Hi, we have an integrator who fits out inspection rooms and wants a large vision measuring machine: a part lies on a lit glass table, and a camera measures its edges and holes. Their first site checks stamped plates and glass panels. If it works there, plan on 40 a year. It has to measure 1000 mm across, 1200 mm front to back and 200 mm in height, with parts up to 50 kg. Travel speed is 500 mm/s in plan and 100 mm/s vertically. Position should read to 1 µm or better. The operator needs light from below and from above, and magnification that changes from the program.

The room is held at 20 ±2 °C. The machine gets a space 2.2 m wide and 2.3 m deep, and the door is 2.2 m high. The glass should be no higher than 1 m so that people can load it standing. It comes off the truck on a 3.5 t crane, then has to be moved by hand over a level floor, with no crane in the room. Power is a single-phase 220 V, 10 A socket. The PC stands on its own desk and connects by Ethernet, and there's a joystick. We need an emergency stop within the operator's reach, and the camera mustn't drop when the power goes.

You know our shop: sheet metal, milling and assembly. At this volume we won't pay for moulds or casting patterns, and we can't finish an accurate flat surface longer than about 1.2 m ourselves.

# The design

**What should move**

The first question is whether the part or the camera travels. A moving table must be at least 1200 mm deep and move 1200 mm, so it sweeps 2400 mm. The room gives 2300 mm. It would also accelerate a loose 50 kg part. So the part lies still and a gantry carries the camera over it. The gantry's foot is 468 mm deep. With 1205 mm of travel it sweeps 1673 mm, which fits on a base 2000 mm deep.

The base and the 1380 mm beam need flat faces longer than we can finish. Cast iron needs patterns, and a welded frame still has to be ground somewhere. I buy both, and the two short legs with them, in lapped granite with bonded threaded inserts. The stones then expand alike. The beam is 130 x 260 mm and weighs 142 kg. Over 1270 mm between the legs it sags 5wL⁴/384EI, about 3 µm at 70 GPa.

The base is a slab 150 mm thick with a 100 mm step below, 2.17 t in all. Three jacks carry it, so an uneven floor can't twist it. Two more stand 1 mm clear as guards against tipping. The front jack sees about 11 kN with the gantry forward, which is 1 MPa on its 50 x 220 mm rubber pad. Below is a welded stand of 80 x 80 x 5 tube on four levelling castors.

**Pulling a gantry from its middle**

The Y rails are size 25 and lie on the granite, 1270 mm apart. I could drive each side with its own screw, but then two drives must stay in step. One central screw under the glass is simpler, if the two feet are tied together. A steel tie, 1060 x 200 x 19.5 mm, joins the aluminium foot plates, takes the nut and closes the gantry into a frame. We can grind that length. A ground shim sets the nut's height.

The price is heat. One metre of steel grows 6 µm/K more than granite, and 0.27 m of aluminium 4.6 µm/K more. That makes 11 µm/K, or about 21 µm at 2 K, which the preloaded blocks must take up.

I estimate 323 kg for everything that moves on Y, and 390 kg with screw and rotor referred to the travel. At 2 m/s² that needs 780 N plus friction. The 1 kW servo gives 2π x 4 N m x 0.9 / 20 mm = 1130 N, and three times that at peak. The screw is 25 x 20. At 500 mm/s it turns at 1500 rpm. It whirls at about 2100, and with the usual margin of a fifth 1700 is allowed. A 10 mm lead would need 3000 rpm, so it is out.

At peak torque the gantry stops at 8.7 m/s², in about 14 mm. The limit sensors lie 20 mm before the buffers. The gantry's mass lies about 0.5 m above the rails, and the blocks are 365 mm apart, so a hard stop puts about 1.9 kN on each. That is light for size 25, which is rated at more than 30 kN static.

X uses size 20 rails and a 20 x 20 screw on the beam's front face. Its 400 W motor gives 350 N. The 29 kg carriage and head count as 47 kg with the rotating parts, so 5 m/s² takes 235 N. Z uses size 15 rails and a 16 x 5 screw. It lifts 8 kg, plus 0.5 kg allowed for a touch probe, with 720 N. That weight puts only 0.07 N m on the screw, and the motor's spring-applied brake holds 1.3 N m.

Each screw has an angular contact pair at the motor and a floating bearing at the far end. A tape scale on every axis closes the position loop at 0.5 µm.

**Light on both sides of the glass**

Lighting the whole table from below means filling more than a square metre with LEDs. The tie already travels under the lens, so a bar 1070 mm long rides on it and only has to cover X. Nylon standoffs keep its warmth out of the steel. From above there are a ring light and a coaxial light. A small stepper turns the zoom ring through 104 and 28 teeth.

The glass is 1768 x 1140 x 19 mm and weighs 96 kg. It lies on rubber in an aluminium frame on ten posts. The legs pass it through a 92 mm slot on each side, on steel shoes 80 mm wide.

**Closing slots that the legs run through**

Bellows close the slots. The rear pair is the tight one: at the buffer it has 95 mm, and 27 pleats of 3 mm need 81. Pleats 20 mm deep would have to number 42 and would need 126 mm, so these are 30 mm deep. Cables run through one chain under the right rim and another behind the beam. Both end at combs that take the strain.

Drives and controller sit in the stand under a sheet-metal roof, and two fans draw their heat out at the rear. Sockets for the PC, the joystick and the desk's emergency stop are there too. Two more stops are on the right and left sides near the front. All three are in series, and each brakes the drives at full torque and removes the torque 0.2 s later. The gantry needs about 0.06 s. The desk's stop is bought in its own box, with a cable and a plug of six pins, which doesn't fit the joystick's socket of eight. Without it the machine doesn't start. The model has only its socket so far, so the stop must still go into the parts list.

**Making forty a year**

Covers are laser-cut and folded sheet, 1.2 to 2 mm thick, so their shapes are flats, simple bends and a few rolled curves. Their cut edges are broken 0.3 mm by brushing before powder coating. Bearing blocks, carriage, saddle and optics plate are milled from 6061. In each bearing block the seat and the foot are cut in one set-up, which holds the screw's height.

Assembly goes upward: stand, granite, Y axis, legs and tie, backlight, glass frame, Y bellows, beam with X, most of the gantry's covers, then the head with Z, optics, the remaining covers and glass. The Y and X motor brackets hide one clamp screw of the coupling. So each coupling is clamped to its motor first and goes in through the bracket's bore. For greasing, the front or rear rim comes off and the bellows' fixed frames are unscrewed.

Six M24 bars in steel sleeves take the slings, close to the stone. At 3.0 t each bears 4.9 kN at 60 mm, which is 217 MPa. If only four carry, it is 325 MPa, against a yield of 1080. The sleeves' bond and the stone over them aren't worked out yet: the granite's maker must confirm 7.4 kN a bar before the first lift. Transit bolts tie the stand to the granite and lock the gantry.

**Against the brief**

- Measuring range: met, 1002 x 1205 x 202 mm between limits. With the head up, the ring light is 281 mm above the glass.
- Speed: met by calculation, at 1500, 1500 and 1200 rpm. Whirling allows about 1700 on Y and 2000 on X, and the motors are rated at 2500, 3000 and 3000.
- Reading to 1 µm: met, 0.5 µm. Measuring accuracy is to be tested after calibration.
- 50 kg part: to be tested. I expect the glass to dish about 0.2 mm under its own weight, which calibration maps, and 0.1 mm more under a spread load, which focus must follow.
- Space and door height: met, 1990 mm over the lifting bars, 2058 mm deep, 1938 mm high. The door's width has to be asked: with the bars out the machine needs 1728 mm.
- Glass height: met, 880 mm.
- Crane: weight met by calculation, the bars' hold in the granite still to be confirmed. The pieces add up to 3.0 t, against 3.5 t. Weigh the first machine.
- Moving by hand: missed by calculation, and the push is to be tested. The castors are rated at 1 t each, which is enough while all four touch, at about 0.8 t on each front one. If one lifts off, two on a diagonal take nearly all of the 3.0 t and are overloaded, so the floor really must be level. One door sill is enough to lift a wheel, so the castors must be rated at 2 t each, against 3.0 t / 2 = 1.5 t. The castor has to be chosen first, and then the stand's plates, holes and height worked out to suit it; if it is taller, the glass has 120 mm in hand.
- Supply: met by calculation, to be tested with a meter. Without a limit the motors can give three times their rated torque, 2724 W at the shafts. With the losses and the 24 V supply reckoned as below, that is a peak of about 3550 W, which is 16 A at a power factor of one, and the drives' rectifiers would draw more than that, about 25 A at their usual 0.65. The peak must stay under 220 V x 10 A x 0.65 = 1430 W. So the controller limits acceleration to 2 m/s² on Y, 5 m/s² on X and 1 m/s² on Z, which takes no more than the motors' rated torque. At travel speed that is at most 628 + 200 + 80 = 908 W at the shafts. With 0.8 allowed for the efficiency of motors and drives it is 1135 W, and with 145 W for the 24 V supply 1280 W. Moves take a little longer, but the travel speed stays. The emergency stop keeps its full torque, as braking doesn't load the socket.
- Light and zoom: provided. The torque that the zoom ring needs is to be tested against the 0.067 N m available.
- Emergency stop: met at the machine, still open at the desk. The axes stop in time by calculation. One button is in reach of someone at the front right, by the start button. It can't be reached from the left side or from the PC's desk, so the left side has its own, and the desk gets the one still to be listed.
- Held head: met by calculation, 1.3 N m of brake against 0.07 N m.
- PC and joystick: sockets provided.
- No moulds or patterns: met, no piece is cast or moulded to our drawing.
- Flat faces: met, the longest we finish accurately is the tie's, 1060 mm against 1200. The glass bearers are 1880 mm long, but carry the glass on 2 mm of rubber.
- Brushing the covers' edges is hand work that I haven't costed.

Three weak spots remain. The tie makes the machine depend on the room's ±2 °C, and the side load that its growth puts on the blocks must be worked out before release. The rear bellows have only 14 mm to spare, so their maker must confirm the 3 mm a pleat. And X has 4 mm between limit and buffer but needs about 6 mm to stop from full speed, so a runaway carriage will touch its buffer, at about 0.27 m/s and with 1.7 J. That stays open until the buffer's data show that it takes this, or a larger one is drawn.

The model below still has the 1 t castors, and they hold up its release. The limit on acceleration is a setting, due before the first machine is plugged in on site.

design.py (build123d, millimetres) builds the pieces and their assembly, and ends with product, the parts list, where each made piece names the folder of its shop programs. Its other words: bodies: what moves as one, the first standing still; joins: how the copies of a body hold; joints: a tree, each at 0 in the pose drawn; stops: copies that meet at the end of a range; couples: gears, screws, belts and cables; cables: drawn only; order: each copy with the way it comes from, and how far; show: about six seconds of the product at work; slings: cloth or cord fast to two bodies; carries: the load of its use; yearly: how many are made in a year; spec: the ratings, loads, sizes and flows of such a product; drives: what moves each axis; tools: tool points with their payload; unit: two parts of one bought reducer or screw; tolerances: datums, sizes and fits that matter, by piece. Part 1 of 5:

FILE: design.py
"""Moving-gantry vision measuring machine: 1000 x 1200 x 200 mm of travel over a lit glass table."""

import math
from collections import defaultdict
from dataclasses import dataclass
from functools import cache, partial

from build123d import *


# ---------------------------------------------------------------- sizes

# Base
BODY_W, BODY_D = 1650, 2000
BAND_LOW, GRANITE_TOP, TABLE = 550, 700, 880  # the black band is the granite's polished edge
BELLY_W, BELLY_D, BELLY_H = 1300, 1660, 100  # lower step of the granite
SIDE_PORT, SIDE_PORT_D = (725, 250), 70  # cable way through the granite
REAR_PORT, REAR_PORT_D = (-150, 852), 40
BAR_D, BAR_L, BAR_THREAD_L, BAR_OUT = 24, 360, 60, 146  # BAR_OUT of the shank stands out; the slings go on all six, next to the stone
BAR_PLAY, BAR_SLEEVE = 0.2, (50, 230)  # the plain shank bears in a bonded steel sleeve, which is tapped only at its inner end
BAR_PITCH, BAR_Z = 710, 632

# Stand
TUBE, TUBE_WALL, TUBE_R = 80, 5, 10
STAND_X, STAND_Y, STAND_TOP = 770, 945, 480
CASTER_H, CASTER_X, CASTER_Y, CASTER_HOLES, CASTER_SWIVEL = 120, 755, 930, 70, 25
CASTER_WHEEL, CASTER_TREAD, CASTER_TRAIL, CASTER_PAD_X, CASTER_STEM = 75, 32, 42, -28, 16
CASTER_PLATE, CASTER_PLATE_T = 110, 12
STAND_LOW = CASTER_H + CASTER_PLATE_T
RAIL_X, RAIL_Y = STAND_X - TUBE / 2, STAND_Y - TUBE / 2
LOW_RAIL_Z, TOP_RAIL_Z = STAND_LOW + TUBE / 2, STAND_TOP - TUBE / 2
POST_H = STAND_TOP - STAND_LOW - 2 * TUBE
JACK_Y, JACK, JACK_L, JACK_HEAD = 560, 20, 50, 12.5  # the side jacks stand at the slab's Bessel points
JACK_PLATE, JACK_PLATE_T = 56, 20
JACK_CAP, JACK_CAP_H, JACK_SEAT_D, JACK_SEAT_H, JACK_PAD_T = (50, 220), 20, 35.5, 4, 8  # the rubber bears 1 MPa at most
GUARD_GAP, TRANSIT_Y = 1, 760

# Edges that a hand meets
EDGE_BREAK = 0.3  # brushed on the cut edges before the powder goes on
SET_BACK = 0.5  # of a cut edge from the start of the bend beside it

# Skirt
SKIRT_T, SKIRT_LOW, SKIRT_TOP, SKIRT_RETURN = 1.2, 122, 547, 12
SKIRT_RECESS, CORNER_FACE, CORNER_REACH = 50, 155, 235
FRONT_SCREW_X, SIDE_SCREW_Y, PANEL_LAP = 600, 775, 15
FAN_X, REAR_Z, INLET_X, JOYSTICK_X, STOP_SOCKET_X, ETHERNET_X = 330, 306, -520, -40, 140, (20, 80)  # rear fittings
FAN, FAN_T, FAN_HOLES, FAN_BORE, FAN_HUB = 120, 25, 105, 115.6, 42

# Rim
RIM_T, RIM_LOW, RIM_SCREW_Z = 2, GRANITE_TOP + 1, 736
OPENING_X, OPENING_Y, RIM_LIP = 696, 890, 20
RIM_LEDGE, LEDGE_END = 15, 940
NOSE, NOSE_LOW, NOSE_R = 50, 750, 40
BUTTON_X, BUTTON_Z, BUTTON_HOLE = (660, 718), 798, 22.3
STOP_Y, STOP_Z = -880, 842
RIB_T, RIB_BACK, RIB_FOOT, RIB_REACH, RIB_DEPTH, RIB_SCREW_X, RIB_SCREW_Y = 4, 80, 40, 100, 22, -22, (-28, 18)  # the rim's brackets

# Glass and its frame
GLASS_W, GLASS_D, GLASS_T, STRIP_W, STRIP_T = 1140, 1768, 19, 20, 2
FRAME_LOW, FRAME_SEAT, FRAME_LIP, FRAME_LEDGE, FRAME_TOP = 781, 27, 4, 14, 871
FRAME_X, FRAME_Y = GLASS_W / 2 + 1 - FRAME_SEAT, GLASS_D / 2 + 1 - FRAME_SEAT  # inner faces
FRAME_POST_Y, FRAME_POST_X, FRAME_POST_AF, FRAME_POST_LOW, FRAME_POST_STUD = 874, 400, 24, 712, 30
MID_POST_Y, POST_RELIEF = 662, (9.4, 3.5)  # a third post under each bearer, just behind the tie's travel
SEAT_Z = TABLE - GLASS_T - STRIP_T
LINE_SCALE = (680, 30, 12)

# Bellows
FABRIC, END_FRAME_T = 0.4, 2
PLEAT_SHUT, PLEAT_LOSS = 3, 8  # a pleat with its stiffener shuts to the first, and opens to twice its depth less the second
Y_PLEAT, FRONT_PLEATS, REAR_PLEATS = 30, 28, 27  # depth and numbers
X_PLEAT, X_PLEATS = 25, 27
Y_BELLOWS_W, Y_BELLOWS_LOW = 116, 845
Y_FRAME_W, Y_FRAME_Y, X_MOVING_FRAME_H = 80, 955, 270  # the end frames
X_BELLOWS_H, X_BELLOWS_Y, BELLOWS_GUIDE = 317, -432, 12
X_FRAME_RIM = 2  # behind the pleats; the moving frame passes over the motor bracket

# Gantry
LEG_X, LEG_W, LEG_FRONT, LEG_BACK = 635, 100, -400, -230
LEG_Y, LEG_D = (LEG_FRONT + LEG_BACK) / 2, LEG_BACK - LEG_FRONT
FOOT_LOW, FOOT_T, FOOT_IN, FOOT_WAIST, FOOT_OUT, FOOT_FRONT, FOOT_BACK = 740, 35, 470, 580, 690, -630, -162
FOOT_TOP, FOOT_R = FOOT_LOW + FOOT_T, 12
TIE_L, TIE_W, TIE_T, SHIM_T, GRIND = 1060, 200, 19.5, 2, 0.25  # GRIND comes off each face of the tie and the shim
TIE_Y, TIE_BACK = FOOT_FRONT + TIE_W / 2, FOOT_FRONT + TIE_W
SHOE_W, SHOE_STOCK, SHOE_WALL, SHOE_R, SHOE_SKIM = 80, 120, 10, 15, 1  # it runs 6 clear of each ledge
SHOE_TOP = FOOT_TOP + SHOE_STOCK - 2 * SHOE_SKIM
BEAM_WASHER, BEAM_SINK = (30, 13, 6), (31, 30)
BEAM_L, BEAM_D, BEAM_H, BEAM_Z = 1380, 130, 260, 1440
X_SCREW_Z = 1450  # above the beam's middle, which leaves stone under the limit sensors' inserts
BEAM_FACE, BEAM_LOW, BEAM_TOP = LEG_BACK - BEAM_D, BEAM_Z - BEAM_H / 2, BEAM_Z + BEAM_H / 2
LOCK_X = 600  # the transit locks' bolts pass between the glass bearer and the rail's block
LIGHT_L, LIGHT_W, LIGHT_H, LIGHT_WALL, DIFFUSER_T, FOAM_T, LIGHT_ENTRY = 1070, 30, 40, 3, 3, 1, (490, 24)
LIGHT_STANDOFF = 8  # nylon, which keeps the lamp's warmth out of the tie
BOARD_T, LED_BOARD, LED_BOARD_PITCH, LED_BOARD_HOLES = 1.6, (264, 22), 266, (-90, 0, 90)
LED_PLUG_X, PLUG_PITCH, PLUG_H = 124, 2, 6  # JST PH plugs

# Gantry covers
COVER_T, LEG_STANDOFF, BEAM_STANDOFF = 1.5, 8, 20
LEG_COVER_W, LEG_COVER_LOW = LEG_W + 2 * (LEG_STANDOFF + COVER_T), TABLE + 2
LEG_COVER_FRONT, LEG_TOE, LEG_FLARE_R = -455, -578, 200  # the front flares at 45 degrees
LEG_COVER_BACK, LEG_HEEL, LEG_HEEL_Z, LEG_HEEL_R = -200, -180, 925, 100
HOOD_FRONT, HOOD_BACK, HOOD_FRAME, END_CAP_T = -460, -150, 25, 2
LOW_STANDOFF, TOP_STANDOFF, STANDOFF_X, STANDOFF_Y = 20, 45, (-350, 0, 350), -255  # they carry the long covers between the end caps
HOOD_LOW, HOOD_TOP = BEAM_LOW - LOW_STANDOFF - COVER_T, BEAM_TOP + TOP_STANDOFF + COVER_T
HOOD_X = BEAM_L / 2 + BEAM_STANDOFF + END_CAP_T
HOOD_SLOT, HOOD_SEAM = (-231, -196), -198  # the cables' slot in the top and the seam below

# Head
HEAD_X, HEAD_W, HEAD_BACK, HEAD_LOW, HEAD_TOP, HEAD_R = -325, 230, -465, 1290, 1938, 30
HEAD_FRONT = [(-590, HEAD_TOP), (-642, 1740), (-690, 1365), (-745, HEAD_LOW)]  # corners of the front, seen from the side
HEAD_FRONT_R = [900, 120]
DUCT_W, DUCT_BACK, DUCT_LOW, DUCT_TOP, DUCT_R, DUCT_FLANGE = 110, -175, 1626, 1800, 15, 22
SLEEVE_W, SLEEVE_FRONT, SLEEVE_LOW, SLEEVE_TOP = 110, -660, 1062, 1340
CARRIAGE_L, CARRIAGE_H, CARRIAGE_WALL, CHANNEL_W, CHANNEL_TOP, POCKET_FLOOR = 200, 224, 12, 102, 70, 80
HEAD_PLATE_T, HEAD_PLATE_LOW, HEAD_PLATE_TOP = 15, HEAD_LOW + 2, 1832
WINDOW_Z, WINDOW, SCALE_HOLE = 1760, (84, 30), (-90, 1326)
SADDLE_Z, SADDLE_W, SADDLE_BORE_L = 1415, 184, 42
OPTICS_BACK, OPTICS_T, OPTICS_TOP, OPTICS_FLANGE = -555, 12, 1470, (5, 40)
OPTICS_FACE, OPTICS_LOW = OPTICS_BACK - OPTICS_T, SLEEVE_LOW + 4
OPTICS_BOARD, OPTICS_BOARD_HOLES, OPTICS_BOARD_Z, BOARD_STANDOFF = (84, 64), (74, 54), 1425, 8
OPTICS_PLUGS = {"coaxial light": -27, "ring light": -14, "home sensor": 0, "zoom motor": 14, "pointer": 27}  # along the board's lower edge
CLIP_X, CLIP_Z, CLIP_D, CLIP_REACH, CLIP_T, CLIP_STANDOFF = 86, (1715, 1470), 14, 17, 1, 45  # the hanging cables' clips

# Optics
LENS_Y, LENS_LOW, OBJECTIVE_D, BARREL_D = -612, 970, 32, 40  # 90 of working distance
COAX_LOW, COAX_H, COAX_BLOCK, COAX_D, COAX_L = 1010, 44, (60, 44), 24, 65
COAX_Z = COAX_LOW + COAX_H / 2
ZOOM_LOW, ZOOM_TOP, BARREL_TOP, CAMERA_Z, CAMERA = 1120, 1150, 1215, 1290, (29, 29, 42)
C_MOUNT = 25.4  # C-mount: 1 inch x 32 threads an inch
RING_D, RING_LOW, RING_H, RING_BORE = 100, 960, 34, 38
RING_CLAMP, RING_CLAMP_T, RING_EAR, RING_LUG = (76, 36, 22), 10, (64, 14), (28, 40)  # width, front, back
RING_TOP = RING_LOW + RING_H
POINTER_X, POINTER_Z, POINTER_D, POINTER_HOLDER, LINK_T = 72, 975, 8, (16, 20, 22), 4
POINTER_TILT = math.degrees(math.atan2(POINTER_X, POINTER_Z - TABLE))  # aimed at the focus
CLAMP_W, CLAMP_T, CLAMP_NOSE, CLAMP_Z, CLAMP_PLAY, SLIT = 56, 20, 34, (1075, 1192), 0.03, 1.5
MODULE, GEAR_TEETH, PINION_TEETH, BACKLASH, GEAR_Z, GEAR_FACE = 0.5, 104, 28, 0.03, 1141, 6
GEAR_HUB_D, GEAR_HUB_H, PINION_HUB_D, PINION_HUB_H, PINION_BORE = 48, 15, 11, 7, 4.02
ZOOM_CENTRES = MODULE * (GEAR_TEETH + PINION_TEETH) / 2
ZOOM_MOTOR_Z, ZOOM_MOTOR_L, FLAG_Z, HOME_X, FLAG_ANGLE, ZOOM_RANGE = 1152, 38, 1131, -28, 157, (-20, 150)

# Cable chains and electrics
CHAIN_H, CHAIN_WALL, CHAIN_END, CHAIN_LINK, CHAIN_PIN, ARM_T, BRACKET_T = 22, 1.5, 40, 30, 8, 4, 2
Y_CHAIN_W, Y_CHAIN_R, Y_CHAIN_X, Y_CHAIN_END = 82, 55, 739, -370
X_CHAIN_W, X_CHAIN_R, X_CHAIN_Y, X_CHAIN_END, TRAY_Z, TRAY = 54, 60, -193, -52, 1400, (-600, 550)
BUNDLE_EDGE, BUNDLE_TOP = LEG_X + 32, Y_BELLOWS_LOW - 10  # the leg's cables pass under the rim's ledge and rise midway between the ledges
BUNDLE_H, BUNDLE_ROW = BUNDLE_TOP - FOOT_TOP - 4, 8  # the height of a row over the foot plate, and how far the second row lies ahead
COMB, COMB_FLOOR, COMB_TEETH, COMB_HOLES, COMB_Z = (70, 24, 11), 3, 7, 40, 950
X_ARM_W, X_ARM_Y, ARM_COMB_Z = 104, LEG_BACK + 3, 1600  # the X chain's arm is the duct's floor too, and its comb holds the head's cables clear of the slot's edges
LEAD_OVER, LEAD_ALONG, LEAD_IN, LEAD_PITCH = Y_CHAIN_END + 72.5, FOOT_WAIST + 22.5, TIE_BACK - 17.5, 5  # the middle of the two leads under the foot plate
MOUNT_W, MOUNT_H, MOUNT_T, MOUNT_REACH, TIE_MOUNT_X, SADDLE_MOUNT_Z = 10, 4, 2, 11, (300, 140), 1453  # the mounts for cable ties
PANEL_Y, PANEL_W, PANEL_H, PANEL_FLOOR, PANEL_ROOF, PANEL_T, PANEL_Z, DRIVE_Z = 532, 1120, 222, 370, 160, 2, 330, 306
DRIVE_PLUGS = {"mains": 56, "motor": 28, "encoder": 0, "command": -28, "torque off": -56}
DIN_L, DIN_X, LUG_T, LUG_L, WASHER_T, EARTH_STUD = 420, -310, 0.8, 22, 0.5, (5, 12)

# ISO screws: pitch, clearance hole, counterbore, and the head and key of ISO 4762 and ISO 7380
PITCH = {2: 0.4, 3: 0.5, 4: 0.7, 5: 0.8, 6: 1, 8: 1.25, 10: 1.5, 12: 1.75, 16: 2, 20: 2.5, 24: 3}
CLEAR = {2: 2.4, 3: 3.4, 4: 4.5, 5: 5.5, 6: 6.6, 8: 9, 10: 11, 12: 13.5}
SINK = {3: 6.5, 4: 8, 5: 10, 6: 11, 8: 15, 10: 18, 12: 20}
CAP_HEAD = {2: (3.8, 1.5), 3: (5.5, 2.5), 4: (7, 3), 5: (8.5, 4), 6: (10, 5), 8: (13, 6), 10: (16, 8), 12: (18, 10), 24: (36, 19)}
BUTTON_HEAD = {3: (5.7, 2), 4: (7.6, 2.5), 5: (9.5, 3)}
ACROSS_FLATS = {3: 5.5, 4: 7, 5: 8, 10: 16, 12: 18, 20: 30}
CLINCH = {3: (4.2, 6.3, 1.5), 4: (5.4, 7.9, 2), 5: (6.4, 8.7, 2)}  # self-clinching nuts: shank, body, height

# The same on every slide
DOWEL_PRESS, DOWEL_SLIP, DOWEL_JIG = -0.02, 0.02, 0.06  # the reamed holes, against the dowel's size; the last is reamed in a drill jig
PILOT_PLAY, CAP_RIM = 0.04, 20
SHOULDER, SPIGOT, CAP_T, CAP_GAP, LOCK_NUT_L = 6, 2, 5, 0.5, 12
VANE_L, VANE_LOW, VANE_TOP, VANE_T, VANE_SCREW_W = 140, 15, 56, 2, 48
READ_HEAD, TAPE_W, TAPE_T = (36, 14, 28), 8, 0.5


@dataclass(frozen=True)
class Guide:
    """A profile rail with its block, as the catalogue gives them."""
    size: int
    width: float
    height: float
    waist: float
    screw: int
    screw_length: int
    sink: float
    top: float
    gap: float
    block_w: float
    block_l: float
    steel_l: float
    holes: tuple
    thread_depth: float


@dataclass(frozen=True)
class Servo:
    watts: int
    torque: float
    rpm: int
    flange: float
    pilot: float
    circle: float
    screw: int
    shaft: float
    shaft_l: float
    length: float
    grams: int


@dataclass(frozen=True, eq=False)
class Slide:
    """One linear axis. In its frame X runs along the screw toward the motor, and Z stands on the mounting face."""
    name: str
    frame: Location
    fixed: str
    moving: str
    travel: tuple
    speed: float
    guide: Guide
    rail_l: float
    rail_at: float
    rail_gauge: float
    blocks: tuple
    servo: Servo
    screw: tuple  # diameter, lead
    nut: tuple  # body diameter, length, flange diameter, thickness, across flats, bolt circle, screw
    nut_holes: tuple  # their angles from each end of the flange
    height: float  # of the screw's axis
    housing: tuple  # the nut housing's middle, length, top
    width: float  # of housings and bearing blocks
    upright_t: float  # of the end support and the motor bracket
    bolt: tuple  # size, length, grip, distance apart
    pair: tuple  # angular contact pair: bore, outside, width
    floating: tuple  # deep groove bearing: bore, outside, width, circlip groove
    drive_end: tuple  # diameter, length
    coupling: tuple  # diameter, length, grip
    buffer: tuple  # diameter, length, stud, distances from the screw
    vane: tuple  # the read head plate's middle, along and across
    limit_lead: float  # from a limit sensor's beam to the buffers' touch

    @property
    def notch(self):
        """Width and depth of the recess that takes the nut's flange and its screws, which leaves the buffers their stroke."""
        return self.nut[2] + 2, self.nut[3] + self.nut[6]

    @property
    def vane_side(self):
        return 1 if self.vane[1] > 0 else -1

    @property
    def low_face(self):
        return self.housing[0] - self.housing[1] / 2 + self.travel[0] - self.buffer[1]

    @property
    def high_face(self):
        return self.housing[0] + self.housing[1] / 2 + self.travel[1] + self.buffer[1]

    @property
    def block_t(self):
        return SHOULDER + self.pair[2] + SPIGOT

    @property
    def journal_l(self):
        return self.pair[2] + LOCK_NUT_L + 1

    @property
    def thread(self):
        """Where the ball thread begins and ends."""
        return self.low_face - SHOULDER, self.high_face + SHOULDER

    @property
    def coupling_at(self):
        return self.thread[1] + self.journal_l + self.drive_end[1] - self.coupling[2]

    @property
    def motor_face(self):
        return self.coupling_at + self.coupling[1] - self.coupling[2] + self.servo.shaft_l

    def at(self, along, across=0, up=0, turn=0):
        return self.frame * Location((along, across, up), (0, 0, turn))

    def way(self, *direction):
        """A direction of this frame, in the machine's."""
        return tuple(round(v) for v in (self.frame * Pos(*direction)).position - self.frame.position)


GUIDE_25 = Guide(25, 23, 22, 16.6, 6, 25, 9, 40, 5.5, 48, 84, 58, (35, 35), 8)
GUIDE_20 = Guide(20, 20, 17.5, 14.6, 5, 20, 8.5, 30, 4.6, 44, 77.5, 50.5, (36, 32), 6)
GUIDE_15 = Guide(15, 15, 15, 11, 4, 20, 5.3, 28, 4.3, 34, 61.4, 39.4, (26, 26), 5)
RAIL_PITCH = 60

# The Y motor is of medium inertia: gantry and screw have 13 times its rotor's. From full speed it stops them in 15 mm, inside the limit's lead.
Y = Slide("Y", Location(Plane((0, 0, GRANITE_TOP), (0, 1, 0), (0, 0, 1))), "base", "gantry", travel=(-205, 1040), speed=500,
          guide=GUIDE_25, rail_l=1760, rail_at=30, rail_gauge=2 * LEG_X, blocks=(-570, -205), servo=Servo(1000, 4, 2500, 80, 70, 90, 5, 19, 35, 191, 4100),
          screw=(25, 20), nut=(47, 57, 74, 12, 56, 60, 6), nut_holes=(-30, 30), height=44, housing=(-555, 80, FOOT_TOP - SHIM_T - GRANITE_TOP),
          width=140, upright_t=30, bolt=(10, 50, 34, 104), pair=(17, 35, 20), floating=(17, 35, 10, 16.2), drive_end=(15, 22), coupling=(44, 48, 18),
          buffer=(30, 30, 8, (53, -53)), vane=(-555, -100), limit_lead=20)
X = Slide("X", Location(Plane((0, BEAM_FACE, X_SCREW_Z), (1, 0, 0), (0, -1, 0))), "gantry", "carriage", travel=(-180, 830), speed=500,
          guide=GUIDE_20, rail_l=1300, rail_at=0, rail_gauge=150, blocks=(HEAD_X - 60, HEAD_X + 60), servo=Servo(400, 1.27, 3000, 60, 50, 70, 4, 14, 30, 100, 1200),
          screw=(20, 20), nut=(39, 47, 62, 10, 46, 50, 5), nut_holes=(-30, 30), height=34, housing=(HEAD_X - 65, 50, CHANNEL_TOP),
          width=96, upright_t=20, bolt=(6, 40, 28, 78), pair=(15, 32, 18), floating=(15, 32, 9, 14.3), drive_end=(12, 20), coupling=(34, 44, 16),
          buffer=(16, 24, 5, (40,)), vane=(HEAD_X, -CARRIAGE_H / 2), limit_lead=4)
Z = Slide("Z", Location(Plane((HEAD_X, HEAD_BACK - HEAD_PLATE_T, 0), (0, 0, 1), (0, -1, 0))), "carriage", "slide", travel=(-5, 205), speed=100,
          guide=GUIDE_15, rail_l=400, rail_at=1500, rail_gauge=120, blocks=(SADDLE_Z - 38, SADDLE_Z + 38), servo=Servo(200, 0.64, 3000, 60, 50, 70, 4, 11, 30, 116, 1300),
          screw=(16, 5), nut=(28, 50, 48, 10, 40, 38, 5), nut_holes=(-45, 0, 45), height=50, housing=(SADDLE_Z, 140, HEAD_BACK - HEAD_PLATE_T - OPTICS_BACK),  # nut to DIN 69051-5
          width=84, upright_t=20, bolt=(6, 40, 28, 68), pair=(12, 28, 16), floating=(10, 26, 8, 9.6), drive_end=(10, 15), coupling=(26, 35, 12),
          buffer=(16, 24, 5, (33,)), vane=(SADDLE_Z + 10, SADDLE_W / 2), limit_lead=4)
SLIDES = (Y, X, Z)
CARRIAGE_TOP = BEAM_FACE - HEAD_BACK

# ---------------------------------------------------------------- where the pieces stand

UP, DOWN, RIGHT, LEFT, BACK, FRONT = (0, 0, 1), (0, 0, -1), (1, 0, 0), (-1, 0, 0), (0, 1, 0), (0, -1, 0)
ON, UNDER, AHEAD = (Align.CENTER, Align.CENTER, Align.MIN), (Align.CENTER, Align.CENTER, Align.MAX), (Align.MIN, Align.CENTER, Align.MIN)
SIDES = (1, -1)
HALF_TURN = Rot(0, 0, 180)


def facing(way, *points):
    """Places at these points, with their Z pointing that way."""
    return [Location(Plane(p, RIGHT if way[0] == 0 else BACK, way)) for p in points]


def on_each(places, seats):
    return [p * s for p in places for s in seats]


def both_sides(place):
    return [place, HALF_TURN * place]


def grid(dx, dy, z=0, way=UP):
    return facing(way, *[(a * dx / 2, b * dy / 2, z) for a in SIDES for b in SIDES])


def bolt_circle(circle, x, z, angles=(-45, 45)):
    """Points about the X axis, at the height z."""
    return [(x, s * circle / 2 * math.cos(math.radians(angle)), z + circle / 2 * math.sin(math.radians(angle))) for s in SIDES for angle in angles]


def lug_at(p, way, barrel):
    """An earth lug's place on a face that looks that way."""
    return Location(Plane(p, barrel, way))


SIDE_RAILS = [p for z in (LOW_RAIL_Z, TOP_RAIL_Z) for p in both_sides(Pos(RAIL_X, 0, z))]
CROSS_RAILS = [p for z in (LOW_RAIL_Z, TOP_RAIL_Z) for p in both_sides(Pos(0, RAIL_Y, z))]
INNER_RAIL = Pos(0, JACK_Y, LOW_RAIL_Z)
JACKS = [(s * RAIL_X, y) for y in (JACK_Y, -JACK_Y) for s in SIDES] + [(0, -RAIL_Y)]  # the two at the rear and the one in front carry; the others guard against tipping
GUARDS = JACKS[2:4]
JACK_CAPS = [Location((x, y, BAND_LOW - JACK_PAD_T - GUARD_GAP * ((x, y) in GUARDS)), (0, 0, 0 if x else 90)) for x, y in JACKS]
POSTS = [Pos(x, y, STAND_LOW + TUBE) for x, y in JACKS + [(a * RAIL_X, b * RAIL_Y) for a in SIDES for b in SIDES]]
CASTERS = grid(2 * CASTER_X, 2 * CASTER_Y, CASTER_H)
CORNERS = [Location((a * (STAND_X + SKIRT_RECESS), b * (STAND_Y + SKIRT_RECESS), SKIRT_LOW), (0, 0, turn)) for a, b, turn in ((1, 1, 0), (-1, 1, 90), (-1, -1, 180), (1, -1, 270))]
REAR_PANEL, FRONT_PANEL = both_sides(Pos(0, STAND_Y, SKIRT_LOW))
SIDE_PANELS = both_sides(Location((STAND_X, 0, SKIRT_LOW), (0, 0, -90)))
FANS = facing(FRONT, *[(s * FAN_X, STAND_Y, REAR_Z) for s in SIDES])
INLET, JOYSTICK, STOP_SOCKET, *ETHERNET = [Location(Plane((x, STAND_Y + SKIRT_T, REAR_Z), LEFT, BACK)) for x in (INLET_X, JOYSTICK_X, STOP_SOCKET_X, *ETHERNET_X)]
ELECTRICAL_PLATE = Pos(0, PANEL_Y, STAND_LOW + TUBE)
GRANITE = Pos(0, 0, GRANITE_TOP)
BARS = [p for s in SIDES for p in facing((s, 0, 0), *[(s * BODY_W / 2, k * BAR_PITCH, BAR_Z) for k in (-1, 0, 1)])]
RIM_SIDE = {s: Pos(s * BODY_W / 2, 0, TABLE) for s in SIDES}
RIM_FRONT, RIM_REAR = Pos(0, -BODY_D / 2, TABLE), Pos(0, BODY_D / 2, TABLE)
RIM_BRACKETS = [p for y in (-800, -270, 330, 800) for p in both_sides(Pos(BODY_W / 2 - RIM_T, y, GRANITE_TOP))]
RIM_BRACKETS += [p for x in (-770, -255, 255, 770) for p in both_sides(Location((x, BODY_D / 2 - RIM_T, GRANITE_TOP), (0, 0, 90)))]
BUTTONS = facing(FRONT, *[(x, -BODY_D / 2 - NOSE, BUTTON_Z) for x in BUTTON_X])
STOP_BUTTONS = {s: facing((s, 0, 0), (s * BODY_W / 2, STOP_Y, STOP_Z))[0] for s in SIDES}
BEARERS = both_sides(Location((FRAME_X, 0, FRAME_LOW), (0, 0, -90)))
CROSS_BARS = both_sides(Pos(0, FRAME_Y, FRAME_LOW))
FRAME_POSTS = grid(2 * FRAME_X + FRAME_SEAT, 2 * FRAME_POST_Y, FRAME_LOW) + grid(2 * FRAME_POST_X, 2 * FRAME_POST_Y, FRAME_LOW)
FRAME_POSTS += [Pos(s * (FRAME_X + FRAME_SEAT / 2), MID_POST_Y, FRAME_LOW) for s in SIDES]

FOOT_PLATE = {s: Pos(s * LEG_X, LEG_Y, FOOT_LOW) for s in SIDES}
SHOES = [Pos(s * LEG_X, LEG_Y, FOOT_TOP) for s in SIDES]
LEGS = [Pos(s * LEG_X, LEG_Y, SHOE_TOP) for s in SIDES]
TIE = Pos(0, TIE_Y, FOOT_TOP)
NUT_SHIM = Pos(0, Y.housing[0], FOOT_TOP - SHIM_T)
LIGHT = Pos(0, LENS_Y, FOOT_TOP + TIE_T + LIGHT_STANDOFF)
LIGHT_GROMMET, = facing(BACK, (LIGHT_ENTRY[0], LIGHT_W / 2, LIGHT_ENTRY[1]))
LED_BOARDS = [LIGHT * Pos((k - 1.5) * LED_BOARD_PITCH, 0, LIGHT_WALL) for k in range(4)]
BEAM = Pos(0, BEAM_FACE + BEAM_D / 2, BEAM_Z)
HOOD = Pos(0, (HOOD_FRONT + HOOD_BACK) / 2, (HOOD_LOW + HOOD_TOP) / 2)
END_CAPS = [HOOD * Rot(0, turn, 0) * Pos(HOOD_X, 0, 0) for turn in (0, 180)]
BELLOWS_GUIDES = [HOOD * Rot(0, turn, 0) * Pos(0, X_BELLOWS_Y + 5 - HOOD.position.Y, (HOOD_LOW - HOOD_TOP) / 2 + COVER_T) for turn in (0, 180)]
LEG_COVERS = [Pos(s * LEG_X, LEG_Y, LEG_COVER_LOW) for s in SIDES]
LEG_PLATE = {(s, side): Pos(s * (LEG_X + side * (LEG_COVER_W - COVER_T) / 2), LEG_Y, LEG_COVER_LOW) for s in SIDES for side in SIDES}  # side 1 is the outer plate
Y_MOVING_FRAMES = [Location((s * LEG_X, y, FOOT_TOP), (0, 0, turn)) for s in SIDES for y, turn in ((LEG_TOE, 0), (LEG_HEEL, 180))]
Y_FIXED_FRAMES = [Location((s * LEG_X, b * Y_FRAME_Y, GRANITE_TOP), (0, 0, turn)) for s in SIDES for b, turn in ((-1, 180), (1, 0))]
X_MOVING_FRAMES = [Pos(HEAD_X + s * (CARRIAGE_L + END_FRAME_T) / 2, X_BELLOWS_Y, HOOD.position.Z) for s in SIDES]
X_FIXED_FRAMES = [Pos(s * (HOOD_X - END_CAP_T - END_FRAME_T / 2), X_BELLOWS_Y, HOOD.position.Z) for s in SIDES]

# A chain's ends stand on their floors, with X pointing away from the chain. The fixed end lies at mid-travel.
Y_CHAIN_FIXED = Location((Y_CHAIN_X, Y_CHAIN_END + sum(Y.travel) / 2, GRANITE_TOP), (0, 0, 90))
Y_CHAIN_MOVING = Location((Y_CHAIN_X, Y_CHAIN_END, GRANITE_TOP + 2 * Y_CHAIN_R), (0, 0, 90))
X_CHAIN_FIXED = Pos(HEAD_X + X_CHAIN_END + sum(X.travel) / 2, X_CHAIN_Y, TRAY_Z)
X_CHAIN_MOVING = Pos(HEAD_X + X_CHAIN_END, X_CHAIN_Y, TRAY_Z + 2 * X_CHAIN_R)
Y_ARM = Pos(FOOT_OUT, Y_CHAIN_END + CHAIN_END / 2, Y_CHAIN_MOVING.position.Z)
X_ARM = Pos(HEAD_X + X_CHAIN_END + CHAIN_END / 2, HEAD_BACK, DUCT_LOW)
CHAIN_TRAY = Pos(sum(TRAY) / 2, LEG_BACK, TRAY_Z)

CARRIAGE, SADDLE = X.at(HEAD_X), Z.at(SADDLE_Z)
HEAD_PLATE = Z.at((HEAD_PLATE_LOW + HEAD_PLATE_TOP) / 2)
HEAD, DUCT = Pos(HEAD_X, HEAD_BACK, HEAD_LOW), Pos(HEAD_X, HEAD_BACK, DUCT_LOW)
OPTICS_PLATE, = facing(FRONT, (HEAD_X, OPTICS_BACK, OPTICS_LOW))
SLEEVE = Pos(HEAD_X, OPTICS_BACK, SLEEVE_LOW)
OPTICS_BOARD_AT, = facing(FRONT, (HEAD_X, OPTICS_FACE - BOARD_STANDOFF, OPTICS_BOARD_Z))
CLIPS = facing(FRONT, *[(HEAD_X + CLIP_X, y, z) for y, z in zip((HEAD_BACK - HEAD_PLATE_T, OPTICS_BACK - CLIP_STANDOFF), CLIP_Z)])  # fixed, moving
LEG_COMB, ARM_COMB = facing(BACK, (LEG_X, LEG_BACK, COMB_Z), (HEAD_X + X_CHAIN_END + X_ARM_W - COMB[0] / 2, X_ARM_Y + ARM_T, ARM_COMB_Z))


def mount_at(p, way, reach):
    """A cable mount's place on a face that looks that way. From its screw it reaches to the lead, which passes over the point."""
    return Location(Plane(p, reach, way)) * Pos(-MOUNT_REACH, 0, 0)


FOOT_MOUNTS = [mount_at((x, y, FOOT_LOW), DOWN, reach) for x, y, reach in ((FOOT_OUT - 15, LEAD_OVER, BACK), (LEAD_ALONG, LEG_Y, RIGHT), (FOOT_IN + 15, LEAD_IN, BACK))]
TIE_MOUNTS = [mount_at((x, LEAD_IN, FOOT_TOP), DOWN, BACK) for x in TIE_MOUNT_X]
SADDLE_MOUNTS = [mount_at((HEAD_X - CLIP_X, OPTICS_BACK, SADDLE_MOUNT_Z), FRONT, LEFT)]


def on_lens(z, x=0, y=0):
    return Pos(HEAD_X + x, LENS_Y + y, z)


LENS, RING_CLAMP_AT = on_lens(LENS_LOW), on_lens(RING_TOP)
LENS_CLAMPS = [on_lens(z) for z in CLAMP_Z]
ZOOM_GEAR = on_lens(GEAR_Z) * Rot(0, 0, FLAG_ANGLE)
PINION_TURN = 180 - 180 / PINION_TEETH - FLAG_ANGLE * GEAR_TEETH / PINION_TEETH % (360 / PINION_TEETH)  # a gap meets the gear's tooth
ZOOM_PINION = on_lens(GEAR_Z, ZOOM_CENTRES) * Rot(0, 0, PINION_TURN - 180)
ZOOM_BRACKET = on_lens(ZOOM_MOTOR_Z, ZOOM_CENTRES)
HOME_SENSOR, = facing(FRONT, (HEAD_X + HOME_X, OPTICS_FACE, FLAG_Z))
POINTER = on_lens(POINTER_Z, POINTER_X) * Rot(0, POINTER_TILT, 0)
LINK_Y, LINK_TOP = 12, (RING_EAR[0] - 6, RING_TOP + RING_CLAMP_T / 2)
POINTER_LINK, = facing(FRONT, (HEAD_X + POINTER_X, LENS_Y + LINK_Y + LINK_T, POINTER_Z))


def on_panel(x, z=PANEL_Z):
    """A place on the electrical plate's upright, facing the rear."""
    return Location(Plane((x, PANEL_Y, z), LEFT, BACK))


DRIVE = {Y: (on_panel(310, DRIVE_Z), 65, 170), X: (on_panel(490, DRIVE_Z), 55, 130), Z: (on_panel(405, DRIVE_Z), 40, 130)}  # place, width, depth
CONTROLLER, CONTROLLER_SIZE = on_panel(90), (220, 130, 45)
DIN_UNITS = {"Terminal row": (-140, 52, 60, 47), "Brake relay": (-190, 16, 78, 70), "Power supply": (-245, 40, 125, 113), "Safety relay": (-284, 22.5, 99, 114),
             "Contactor": (-325, 45, 80, 86), "Mains filter": (-400, 45, 90, 70), "Breaker": (-470, 36, 85, 74)}  # place, width, height, depth
PLATE_EARTHS = facing(UP, *[(-500, y, STAND_LOW + TUBE + PANEL_T) for y in (840, 810, 780)])  # from the inlet, to the stand, to the rear panel
PLATE_EARTHS += [lug_at((x, 720, STAND_LOW + TUBE + PANEL_T), UP, BACK) for x in (-300, -270)]  # to the rim, to the gantry
STAND_EARTH, = facing(UP, (-440, RAIL_Y + 15, STAND_LOW + TUBE))
PANEL_EARTH, = facing(FRONT, (-470, STAND_Y, 250))

# Granite doesn't conduct, so each cover that stands on it has an earth stud
RIM_EARTH = {"Right rim": lug_at((BODY_W / 2 - RIM_T, 915, RIM_SCREW_Z), LEFT, DOWN), "Rear rim": lug_at((450, BODY_D / 2 - RIM_T, RIM_SCREW_Z), FRONT, DOWN),
             "Left rim": lug_at((RIM_T - BODY_W / 2, 915, RIM_SCREW_Z), RIGHT, DOWN), "Front rim": lug_at((-450, RIM_T - BODY_D / 2, RIM_SCREW_Z), BACK, DOWN)}
EARTH_Y = LEG_COVER_BACK - 8
LEG_EARTH = {(s, side): lug_at((s * (LEG_X + side * (LEG_W / 2 + LEG_STANDOFF)), EARTH_Y, 1100), (-s * side, 0, 0), UP) for s in SIDES for side in SIDES}
CAP_EARTH = {s: lug_at((s * (HOOD_X - END_CAP_T), EARTH_Y, HOOD.position.Z), (-s, 0, 0), DOWN) for s in SIDES}
TRAY_EARTH = {s: lug_at((x - 20 * s, LEG_BACK + 64, TRAY_Z - BRACKET_T), DOWN, (s, 0, 0)) for s, x in zip((-1, 1), TRAY)}
HEAD_EARTH = lug_at((HEAD_X + 30, HEAD_BACK, 1690), BACK, UP)


def bearing_block_at(a):
    """The motor's end of the screw is held both ways; the other end floats."""
    return a.at(a.high_face)


def end_support_at(a):
    return a.at(a.low_face, turn=180)


def housing_at(a):
    """The Y nut's flange and nipple face the front; the others face their motors."""
    return a.at(a.housing[0], turn=180 * (a is Y))


def nut_at(a):
    return housing_at(a) * Pos(a.housing[1] / 2 - a.notch[1], 0, a.height)


def rails(a):
    return [a.at(a.rail_at, s * a.rail_gauge / 2) for s in SIDES]


def rail_holes(a):
    count = int((a.rail_l - 16) // RAIL_PITCH) + 1
    return [(k - (count - 1) / 2) * RAIL_PITCH for k in range(count)]


def blocks(a):
    """Their grease nipples point away from each other."""
    return [a.at(u, s * a.rail_gauge / 2, turn=turn) for s in SIDES for u, turn in zip(a.blocks, (180, 0))]


def vane(a):
    return a.at(*a.vane, turn=90 - 90 * a.vane_side)


def limits(a):
    """The vane breaks a sensor's beam before the buffer is met."""
    reach = VANE_L / 2 - a.limit_lead
    return [a.at(a.vane[0] + end + s * reach, a.vane[1] + a.vane_side * VANE_T / 2) for end, s in zip(a.travel, (-1, 1))]


def buffers(a):
    middle, length, _ = a.housing
    return on_each([a.frame], [facing((s, 0, 0), (middle + s * length / 2, across, a.height))[0] for s in (-1, 1) for across in a.buffer[3]])


# ---------------------------------------------------------------- screws


@dataclass
class Screws:
    """A set of like screws. Each seat is where a head bears, with Z toward the head; grip is the thickness clamped."""
    size: int
    length: float
    grip: float
    seats: list
    head: str = "Cap screw"

    @property
    def name(self):
        """Set screws, and the short screws that hold sheet and plastic, come with a patch of thread lock."""
        locked = self.head in ("Button screw", "Set screw") or (self.size, self.length) in ((4, 10), (5, 12))
        return f"{self.head} M{self.size}x{self.length}" + (", thread lock" if locked else "")

    def near(self, test):
        """Those whose seat passes the test."""
        return Screws(self.size, self.length, self.grip, [s for s in self.seats if test(s.position)], self.head)


def buttons(size, length, grip, seats):
    return Screws(size, length, grip, seats, "Button screw")


def studs(size, length, seats):
    """The male ends of standoffs, buffers, lifting bolts and posts."""
    return Screws(size, length, 0, seats, "Stud")


def skirt_screws(along, thickness):
    rows = (LOW_RAIL_Z, TOP_RAIL_Z)
    seats = facing(BACK, *[(s * along[0], STAND_Y + thickness, z) for s in SIDES for z in rows])
    seats += facing(RIGHT, *[(STAND_X + thickness, s * along[1], z) for s in SIDES for z in rows])
    return buttons(5, 10, thickness, on_each([Location(), HALF_TURN], seats))


PANEL_SCREWS = skirt_screws((200, 260), SKIRT_T)
CORNER_SCREWS = skirt_screws((FRONT_SCREW_X, SIDE_SCREW_Y), 2 * SKIRT_T)
CASTER_BOLTS = Screws(10, 16, 6, on_each(CASTERS, grid(CASTER_HOLES, CASTER_HOLES, -6, DOWN)), "Hexagon bolt")
FAN_SCREWS = buttons(4, 30, SKIRT_T + FAN_T, on_each(FANS, grid(FAN_HOLES, FAN_HOLES, -SKIRT_T, DOWN)))
INLET_SCREWS = buttons(3, 10, 3 + SKIRT_T, on_each([INLET], facing(UP, (-20, 0, 3), (20, 0, 3))))
PLATE_SCREWS = buttons(5, 10, PANEL_T, facing(UP, *[(x, JACK_Y + 15, STAND_LOW + TUBE + PANEL_T) for x in (-540, -60, 240, 545)]))
DRIVE_SCREWS = Screws(4, 10, 5, on_each([p for p, _, _ in DRIVE.values()], facing(UP, (0, -82, 5), (0, 82, 5))))
CONTROLLER_SCREWS = buttons(4, 8, 2, on_each([CONTROLLER], grid(CONTROLLER_SIZE[0] + 16, 100, 2)))
DIN_SCREWS = buttons(4, 6, 1, on_each([on_panel(DIN_X)], facing(UP, (-195, 0, 1), (0, 0, 1), (195, 0, 1))))
PLATE_EARTH_SCREWS, STAND_EARTH_SCREW, HEAD_EARTH_SCREW = (Screws(5, 10, LUG_T + WASHER_T, on_each(places, [Pos(0, 0, LUG_T + WASHER_T)]), "Earth screw")
                                                           for places in (PLATE_EARTHS, [STAND_EARTH], [HEAD_EARTH]))
PANEL_EARTH_SCREW = Screws(5, 10, SKIRT_T, on_each([PANEL_EARTH], facing(DOWN, (0, 0, -SKIRT_T))), "Earth screw")
ELECTRICAL_SCREWS = (DRIVE_SCREWS, CONTROLLER_SCREWS, DIN_SCREWS, PLATE_EARTH_SCREWS)

BAR_STUDS = studs(BAR_D, BAR_THREAD_L, [p * Pos(0, 0, BAR_OUT + BAR_THREAD_L - BAR_L) for p in BARS])
BRACKET_SCREWS = Screws(6, 16, RIB_T, on_each(RIM_BRACKETS, facing(UP, *[(RIB_SCREW_X, y, RIB_T) for y in RIB_SCREW_Y])))
RIM_SCREWS = buttons(4, 8, RIM_T, on_each(RIM_BRACKETS, facing(RIGHT, (RIM_T, 0, RIM_SCREW_Z - GRANITE_TOP))))
POST_STUDS = studs(12, FRAME_POST_STUD - FRAME_POST_LOW + GRANITE_TOP, [p * Pos(0, 0, GRANITE_TOP - FRAME_LOW) for p in FRAME_POSTS])
FRAME_SCREWS = Screws(8, 80, 66, [p * Pos(0, 0, 66) for p in FRAME_POSTS])

# For transport only, and taken out when the machine is set up: four bolts tie the stand to the granite, and two, with spacers, lock the gantry at its front stop
TRANSIT_TIES = Screws(12, 170, BAND_LOW - STAND_TOP + TUBE, grid(2 * RAIL_X, 2 * TRANSIT_Y, STAND_TOP - TUBE, DOWN))
TRANSIT_LOCKS, PARKED_LOCKS = (Screws(8, 90, FOOT_TOP - GRANITE_TOP, facing(UP, *[(s * LOCK_X, FOOT_FRONT + 20 + y, FOOT_TOP) for s in SIDES])) for y in (0, Y.travel[0]))

TIE_SCREWS = Screws(8, 35, TIE_T, on_each([TIE * Pos(s * (FOOT_IN + TIE_L / 2) / 2, 0, 0) for s in SIDES], grid(30, 80, TIE_T)))
TIE_DOWELS = facing(UP, *[((FOOT_IN + TIE_L / 2) / 2, TIE_Y + y, FOOT_TOP - 15) for y in (-20, 80)])  # the left end is clamped where its rail puts it
SHOE_SCREWS = Screws(8, 35, 26, on_each(SHOES, grid(44, 50, -26, DOWN)))
LEG_SCREWS = Screws(10, 30, SHOE_WALL - SHOE_SKIM, on_each(LEGS, grid(30, 120, SHOE_SKIM - SHOE_WALL, DOWN)))
BEAM_WASHERS = on_each([Pos(s * LEG_X, BEAM.position.Y, BEAM_TOP - BEAM_SINK[1]) for s in SIDES], grid(46, 56))
BEAM_BOLTS = Screws(12, 260, BEAM_H - BEAM_SINK[1] + BEAM_WASHER[2], [p * Pos(0, 0, BEAM_WASHER[2]) for p in BEAM_WASHERS])
LED_SCREWS = Screws(3, 10, BOARD_T + LIGHT_WALL, on_each(LED_BOARDS, facing(UP, *[(x, 0, BOARD_T) for x in LED_BOARD_HOLES])))
LIGHT_STANDOFFS = studs(3, 6, [p * Pos(0, 0, -LED_SCREWS.grip - LIGHT_STANDOFF) for p in LED_SCREWS.seats])
HEAD_PLATE_SCREWS = Screws(6, 20, 8, on_each([CARRIAGE], grid(160, CARRIAGE_H - CARRIAGE_WALL, CARRIAGE_TOP + 8) + grid(60, CARRIAGE_H - CARRIAGE_WALL, CARRIAGE_TOP + 8)))
HEAD_DOWELS = on_each([CARRIAGE], facing(UP, *[(0, s * (CARRIAGE_H - CARRIAGE_WALL) / 2, CARRIAGE_TOP - 10) for s in SIDES]))
OPTICS_SCREWS = Screws(6, 16, 5.5, on_each([SADDLE], grid(80, 50, Z.housing[2] + 5.5)))

LEG_STANDOFFS = studs(4, 8, [p for s in SIDES for b in SIDES for p in facing((b, 0, 0), *[(s * LEG_X + b * LEG_W / 2, LEG_Y + y, z) for y in (-60, 60) for z in (940, 1250)])])
LEG_COVER_SCREWS = buttons(4, 6, COVER_T, [p * Pos(0, 0, LEG_STANDOFF + COVER_T) for p in LEG_STANDOFFS.seats])
BEAM_STANDOFFS = studs(4, 8, on_each(END_CAPS, facing(RIGHT, *[(-END_CAP_T - BEAM_STANDOFF, y, z) for y in (-30, 50) for z in (-90, 90)])))
END_CAP_SCREWS = buttons(4, 8, END_CAP_T, [p * Pos(0, 0, BEAM_STANDOFF + END_CAP_T) for p in BEAM_STANDOFFS.seats])
LOW_STANDOFFS, TOP_STANDOFFS = (studs(4, 8, facing(way, *[(x, STANDOFF_Y, z) for x in STANDOFF_X])) for way, z in ((DOWN, BEAM_LOW), (UP, BEAM_TOP)))
MID_SCREWS = buttons(4, 6, COVER_T, [p * Pos(0, 0, length + COVER_T) for s, length in ((LOW_STANDOFFS, LOW_STANDOFF), (TOP_STANDOFFS, TOP_STANDOFF)) for p in s.seats])
HOOD_SCREW_X = HOOD_X - 12
HOOD_SCREWS = buttons(4, 6, COVER_T, facing(UP, *[(s * HOOD_SCREW_X, y, HOOD_TOP) for s in SIDES for y in (-425, -260)])
                      + facing(DOWN, *[(s * HOOD_SCREW_X, y, HOOD_LOW) for s in SIDES for y in (-425, -260)])
                      + facing(BACK, *[(s * HOOD_SCREW_X, HOOD_BACK, HOOD.position.Z + z) for s in SIDES for z in (-110, 110)]))
Y_FRAME_SEATS = facing(UP, (-28, 17, END_FRAME_T), (28, 17, END_FRAME_T))
Y_MOVING_FRAME_SCREWS = Screws(5, 12, END_FRAME_T, on_each(Y_MOVING_FRAMES, Y_FRAME_SEATS))
Y_FIXED_FRAME_SCREWS = Screws(5, 12, END_FRAME_T, on_each(Y_FIXED_FRAMES, Y_FRAME_SEATS))
X_FRAME_TABS = [(6, -75), (6, 75)]
X_MOVING_FRAME_SCREWS = buttons(4, 8, END_FRAME_T, [p * q for p, s in zip(X_MOVING_FRAMES, SIDES) for q in facing((s, 0, 0), *[(s * END_FRAME_T / 2, y, z) for y, z in X_FRAME_TABS])])
X_FIXED_FRAME_SCREWS = buttons(4, 8, END_CAP_T, [p * q for p, s in zip(X_FIXED_FRAMES, SIDES) for q in facing((s, 0, 0), *[(s * (END_FRAME_T / 2 + END_CAP_T), y, z) for y, z in X_FRAME_TABS])])

HEAD_COVER_SCREWS = buttons(4, 8, COVER_T, [p for s in SIDES for p in facing((s, 0, 0), *[(HEAD_X + s * HEAD_W / 2, HEAD_BACK - HEAD_PLATE_T / 2, z) for z in (1320, 1570, 1815)])])
DUCT_SCREWS = buttons(4, 8, COVER_T, facing(BACK, *[(HEAD_X + s * (DUCT_W / 2 + 13), HEAD_BACK + COVER_T, z) for s in SIDES for z in (1650, 1765)]))
HEAD_BACK_SCREWS = buttons(4, 8, COVER_T, facing(BACK, *[(HEAD_X + s * 80, HEAD_BACK + COVER_T, HEAD_PLATE_TOP - 14) for s in SIDES]))
SLEEVE_SCREWS = buttons(4, 8, COVER_T, [p for s in SIDES for p in facing((s, 0, 0), *[(HEAD_X + s * SLEEVE_W / 2, OPTICS_BACK - OPTICS_T / 2, z) for z in (1105, 1320)])])
FIXED_CLIP_SCREW, MOVING_CLIP_SCREW = (buttons(4, 8, 2 * CLIP_T, [p * Pos(0, 0, 2 * CLIP_T)]) for p in CLIPS)
CLIP_STUD = studs(4, 8, [CLIPS[1] * Pos(0, 0, -CLIP_STANDOFF)])
COMB_SEATS = facing(UP, *[(s * COMB_HOLES / 2, COMB[1] / 4, COMB_FLOOR) for s in SIDES])
COMB_SCREWS = Screws(4, 10, COMB_FLOOR, on_each([LEG_COMB], COMB_SEATS))
ARM_COMB_SCREWS = buttons(4, 8, COMB_FLOOR, on_each([ARM_COMB], COMB_SEATS))
FOOT_MOUNT_SCREWS, TIE_MOUNT_SCREWS, SADDLE_MOUNT_SCREW = (buttons(4, 8, MOUNT_T, on_each(places, [Pos(0, 0, MOUNT_T)])) for places in (FOOT_MOUNTS, TIE_MOUNTS, SADDLE_MOUNTS))

CHAIN_END_SEATS = facing(UP, (CHAIN_END / 2, -11, 3), (CHAIN_END / 2, 11, 3))
Y_CHAIN_FIXED_SCREWS = buttons(5, 10, 3, on_each([Y_CHAIN_FIXED], CHAIN_END_SEATS))
Y_CHAIN_MOVING_SCREWS = buttons(5, 10, 3, on_each([Y_CHAIN_MOVING], CHAIN_END_SEATS))
X_CHAIN_FIXED_SCREWS = buttons(5, 10, 3, on_each([X_CHAIN_FIXED], CHAIN_END_SEATS))
X_CHAIN_MOVING_SCREWS = buttons(5, 10, 3, on_each([X_CHAIN_MOVING], CHAIN_END_SEATS))
Y_ARM_SCREWS = Screws(5, 12, ARM_T, on_each([Y_ARM], facing(RIGHT, (ARM_T, -10, -52), (ARM_T, 10, -52))))
X_ARM_SCREWS = Screws(5, 12, ARM_T, on_each([X_ARM], facing(BACK, (-10, ARM_T, 40), (10, ARM_T, 40))))
TRAY_SCREWS = Screws(5, 12, BRACKET_T, on_each([CHAIN_TRAY], facing(BACK, *[(x, BRACKET_T, -25) for x in (-520, -175, 175, 520)])))

CLAMP_MOUNT_SCREWS = Screws(5, 16, 6.5, facing(BACK, *[(HEAD_X + s * 17, OPTICS_FACE + 6.5, z + CLAMP_T / 2) for z in CLAMP_Z for s in SIDES]))
CLAMP_SCREWS = Screws(4, 16, 8, on_each(LENS_CLAMPS, facing(RIGHT, (8, 7 - CLAMP_NOSE, CLAMP_T / 2))))
RING_CLAMP_SCREW = Screws(4, 25, RING_LUG[0] / 2, on_each([RING_CLAMP_AT], facing(LEFT, (-RING_LUG[0] / 2, RING_LUG[1] - 7, RING_CLAMP_T / 2))))
RING_SCREWS = Screws(3, 16, RING_CLAMP_T, on_each([RING_CLAMP_AT], facing(UP, (-27, -8, RING_CLAMP_T), (27, -8, RING_CLAMP_T), (0, -28, RING_CLAMP_T))))
LINK_SCREWS = buttons(3, 10, LINK_T, facing(BACK, *[(HEAD_X + x, LENS_Y + LINK_Y + LINK_T, z) for x, z in (LINK_TOP, (POINTER_X, POINTER_Z))]))
ZOOM_BRACKET_SCREWS = Screws(3, 10, BRACKET_T, facing(FRONT, *[(HEAD_X + ZOOM_CENTRES + x, OPTICS_FACE - BRACKET_T, ZOOM_MOTOR_Z - 23) for x in (-4, 8)]))
ZOOM_MOTOR_SCREWS = Screws(2, 4, BRACKET_T, on_each([ZOOM_BRACKET], grid(16, 16, -BRACKET_T, DOWN)))  # NEMA 8
SENSOR_SEATS = facing(UP, (0, -10, 4), (0, 10, 4))
HOME_SCREWS = Screws(3, 10, 4, on_each([HOME_SENSOR], SENSOR_SEATS))
BOARD_STANDOFFS = studs(3, 6, on_each([OPTICS_BOARD_AT], grid(*OPTICS_BOARD_HOLES, -BOARD_STANDOFF)))
BOARD_SCREWS = buttons(3, 6, BOARD_T, on_each([OPTICS_BOARD_AT], grid(*OPTICS_BOARD_HOLES, BOARD_T)))
FLAG_SCREW = Screws(3, 20, 0, on_each([ZOOM_GEAR], facing(RIGHT, (BARREL_D / 2 + 20, 0, FLAG_Z - GEAR_Z))), "Set screw")
GEAR_SCREW = Screws(3, 4, 0, on_each([ZOOM_GEAR], facing(BACK, (0, BARREL_D / 2 + 4, FLAG_Z - GEAR_Z))), "Set screw")
PINION_SCREW = Screws(3, 4, 0, on_each([ZOOM_PINION], facing(RIGHT, (6, 0, -2.5))), "Set screw")
COAX_SCREW = Screws(3, 20, 0, facing(FRONT, (HEAD_X - 22, LENS_Y - 24, COAX_Z)), "Set screw")
POINTER_SCREW = Screws(3, 4, 0, on_each([POINTER], facing(FRONT, (0, -POINTER_D / 2 - 4, 0))), "Set screw")


def rail_screws(a):
    grip = a.guide.height - a.guide.sink
    return Screws(a.guide.screw, a.guide.screw_length, grip, on_each(rails(a), facing(UP, *[(u, 0, grip) for u in rail_holes(a)])))


def block_screws(a):
    grip = a.guide.screw_length - a.guide.thread_depth + 1
    return Screws(a.guide.screw, a.guide.screw_length, grip, on_each(blocks(a), grid(*a.guide.holes, a.guide.top + grip)))


def foot_bolts(a, place, middle):
    """The two bolts of a block that stands on the mounting face."""
    size, length, grip, apart = a.bolt
    return Screws(size, length, grip, on_each([place], facing(UP, (middle, apart / 2, grip), (middle, -apart / 2, grip))))


def bearing_block_bolts(a):
    return foot_bolts(a, bearing_block_at(a), a.block_t / 2)


def support_bolts(a):
    return foot_bolts(a, end_support_at(a), a.upright_t / 2)


def motor_bracket_bolts(a):
    return foot_bolts(a, a.at(a.motor_face), -a.upright_t / 2)


def cap_screws(a):
    grip = CAP_T + CAP_GAP
    return Screws(4, 12, grip, on_each([bearing_block_at(a)], facing(RIGHT, *bolt_circle(a.pair[1] + 11, a.block_t + grip, a.height))))


def motor_screws(a):
    return Screws(a.servo.screw, 20, 8, on_each([a.at(a.motor_face)], facing(RIGHT, *bolt_circle(a.servo.circle, 8, a.height))))


def nut_screws(a):
    _, _, _, flange_t, _, circle, size = a.nut
    return Screws(size, flange_t + 2 * size + (1 if size == 6 else 0), flange_t, on_each([nut_at(a)], facing(RIGHT, *bolt_circle(circle, flange_t, 0, a.nut_holes))))


def housing_screws(a):
    size, length, grip, pattern = (8, 35, TIE_T + SHIM_T, (36, 104)) if a is Y else (6, 20, POCKET_FLOOR - CHANNEL_TOP, (28, 80))
    return Screws(size, length, grip, on_each([a.at(a.housing[0])], grid(*pattern, a.housing[2] + grip)))


def buffer_studs(a):
    return studs(a.buffer[2], 10, buffers(a))


def vane_screws(a):
    return Screws(4, 10, VANE_T, on_each([vane(a)], facing(BACK, (-30, VANE_T, VANE_SCREW_W), (30, VANE_T, VANE_SCREW_W))))


def read_head_screws(a):
    return Screws(3, 20, READ_HEAD[1], on_each([vane(a)], facing(BACK, *[(u, VANE_T + READ_HEAD[1], 23) for u in (-9, 9)])))


def limit_screws(a):
    return Screws(3, 10, 4, on_each(limits(a), SENSOR_SEATS))


def fixed_screws(a):
    """All that goes into the mounting face of a slide."""
    return [rail_screws(a), bearing_block_bolts(a), support_bolts(a), motor_bracket_bolts(a), limit_screws(a)]


GRANITE_INSERTS = [*fixed_screws(Y), BAR_STUDS, BRACKET_SCREWS, POST_STUDS, Y_FIXED_FRAME_SCREWS, Y_CHAIN_FIXED_SCREWS, TRANSIT_TIES, PARKED_LOCKS]
LEG_INSERTS = [s.near(lambda p: p.X > 0) for s in (LEG_SCREWS, BEAM_BOLTS, LEG_STANDOFFS, COMB_SCREWS)]
BEAM_INSERTS = [*fixed_screws(X), BEAM_STANDOFFS, LOW_STANDOFFS, TOP_STANDOFFS, TRAY_SCREWS]

# ---------------------------------------------------------------- features that many pieces share


def seen_from(place, seats):
    return [place.inverse() * s for s in seats]


def clearance(screws, place, sink=0, d=None):
    """Clearance holes for the screws in the piece at that place, counterbored over the heads if sink is given."""
    with Locations(*seen_from(place, screws.seats)):
        Cylinder((d or CLEAR[screws.size]) / 2, screws.grip, align=UNDER, mode=Mode.SUBTRACT)
        if sink:
            Cylinder(SINK[screws.size] / 2, sink, align=ON, mode=Mode.SUBTRACT)


def thread_depth(screws):
    return math.ceil(screws.length - screws.grip + 2 * PITCH[screws.size])


def tapped(screws, place, through=0):
    """Their tapped holes: through that thickness, or blind and drilled three pitches deeper."""
    with Locations(*[s * Pos(0, 0, -screws.grip) for s in seen_from(place, screws.seats)]):
        Cylinder(screws.size / 2, through or thread_depth(screws), align=UNDER, mode=Mode.SUBTRACT)
        if not through:
            core = math.floor((screws.size - PITCH[screws.size]) * 10 + 0.5) / 10
            Cylinder(core / 2, thread_depth(screws) + 3 * PITCH[screws.size], align=UNDER, mode=Mode.SUBTRACT)


def clinch_holes(screws, place, t):
    """Holes for the nuts that are pressed into a sheet."""
    with Locations(*[s * Pos(0, 0, -screws.grip) for s in seen_from(place, screws.seats)]):
        Cylinder(CLINCH[screws.size][0] / 2, t, align=UNDER, mode=Mode.SUBTRACT)
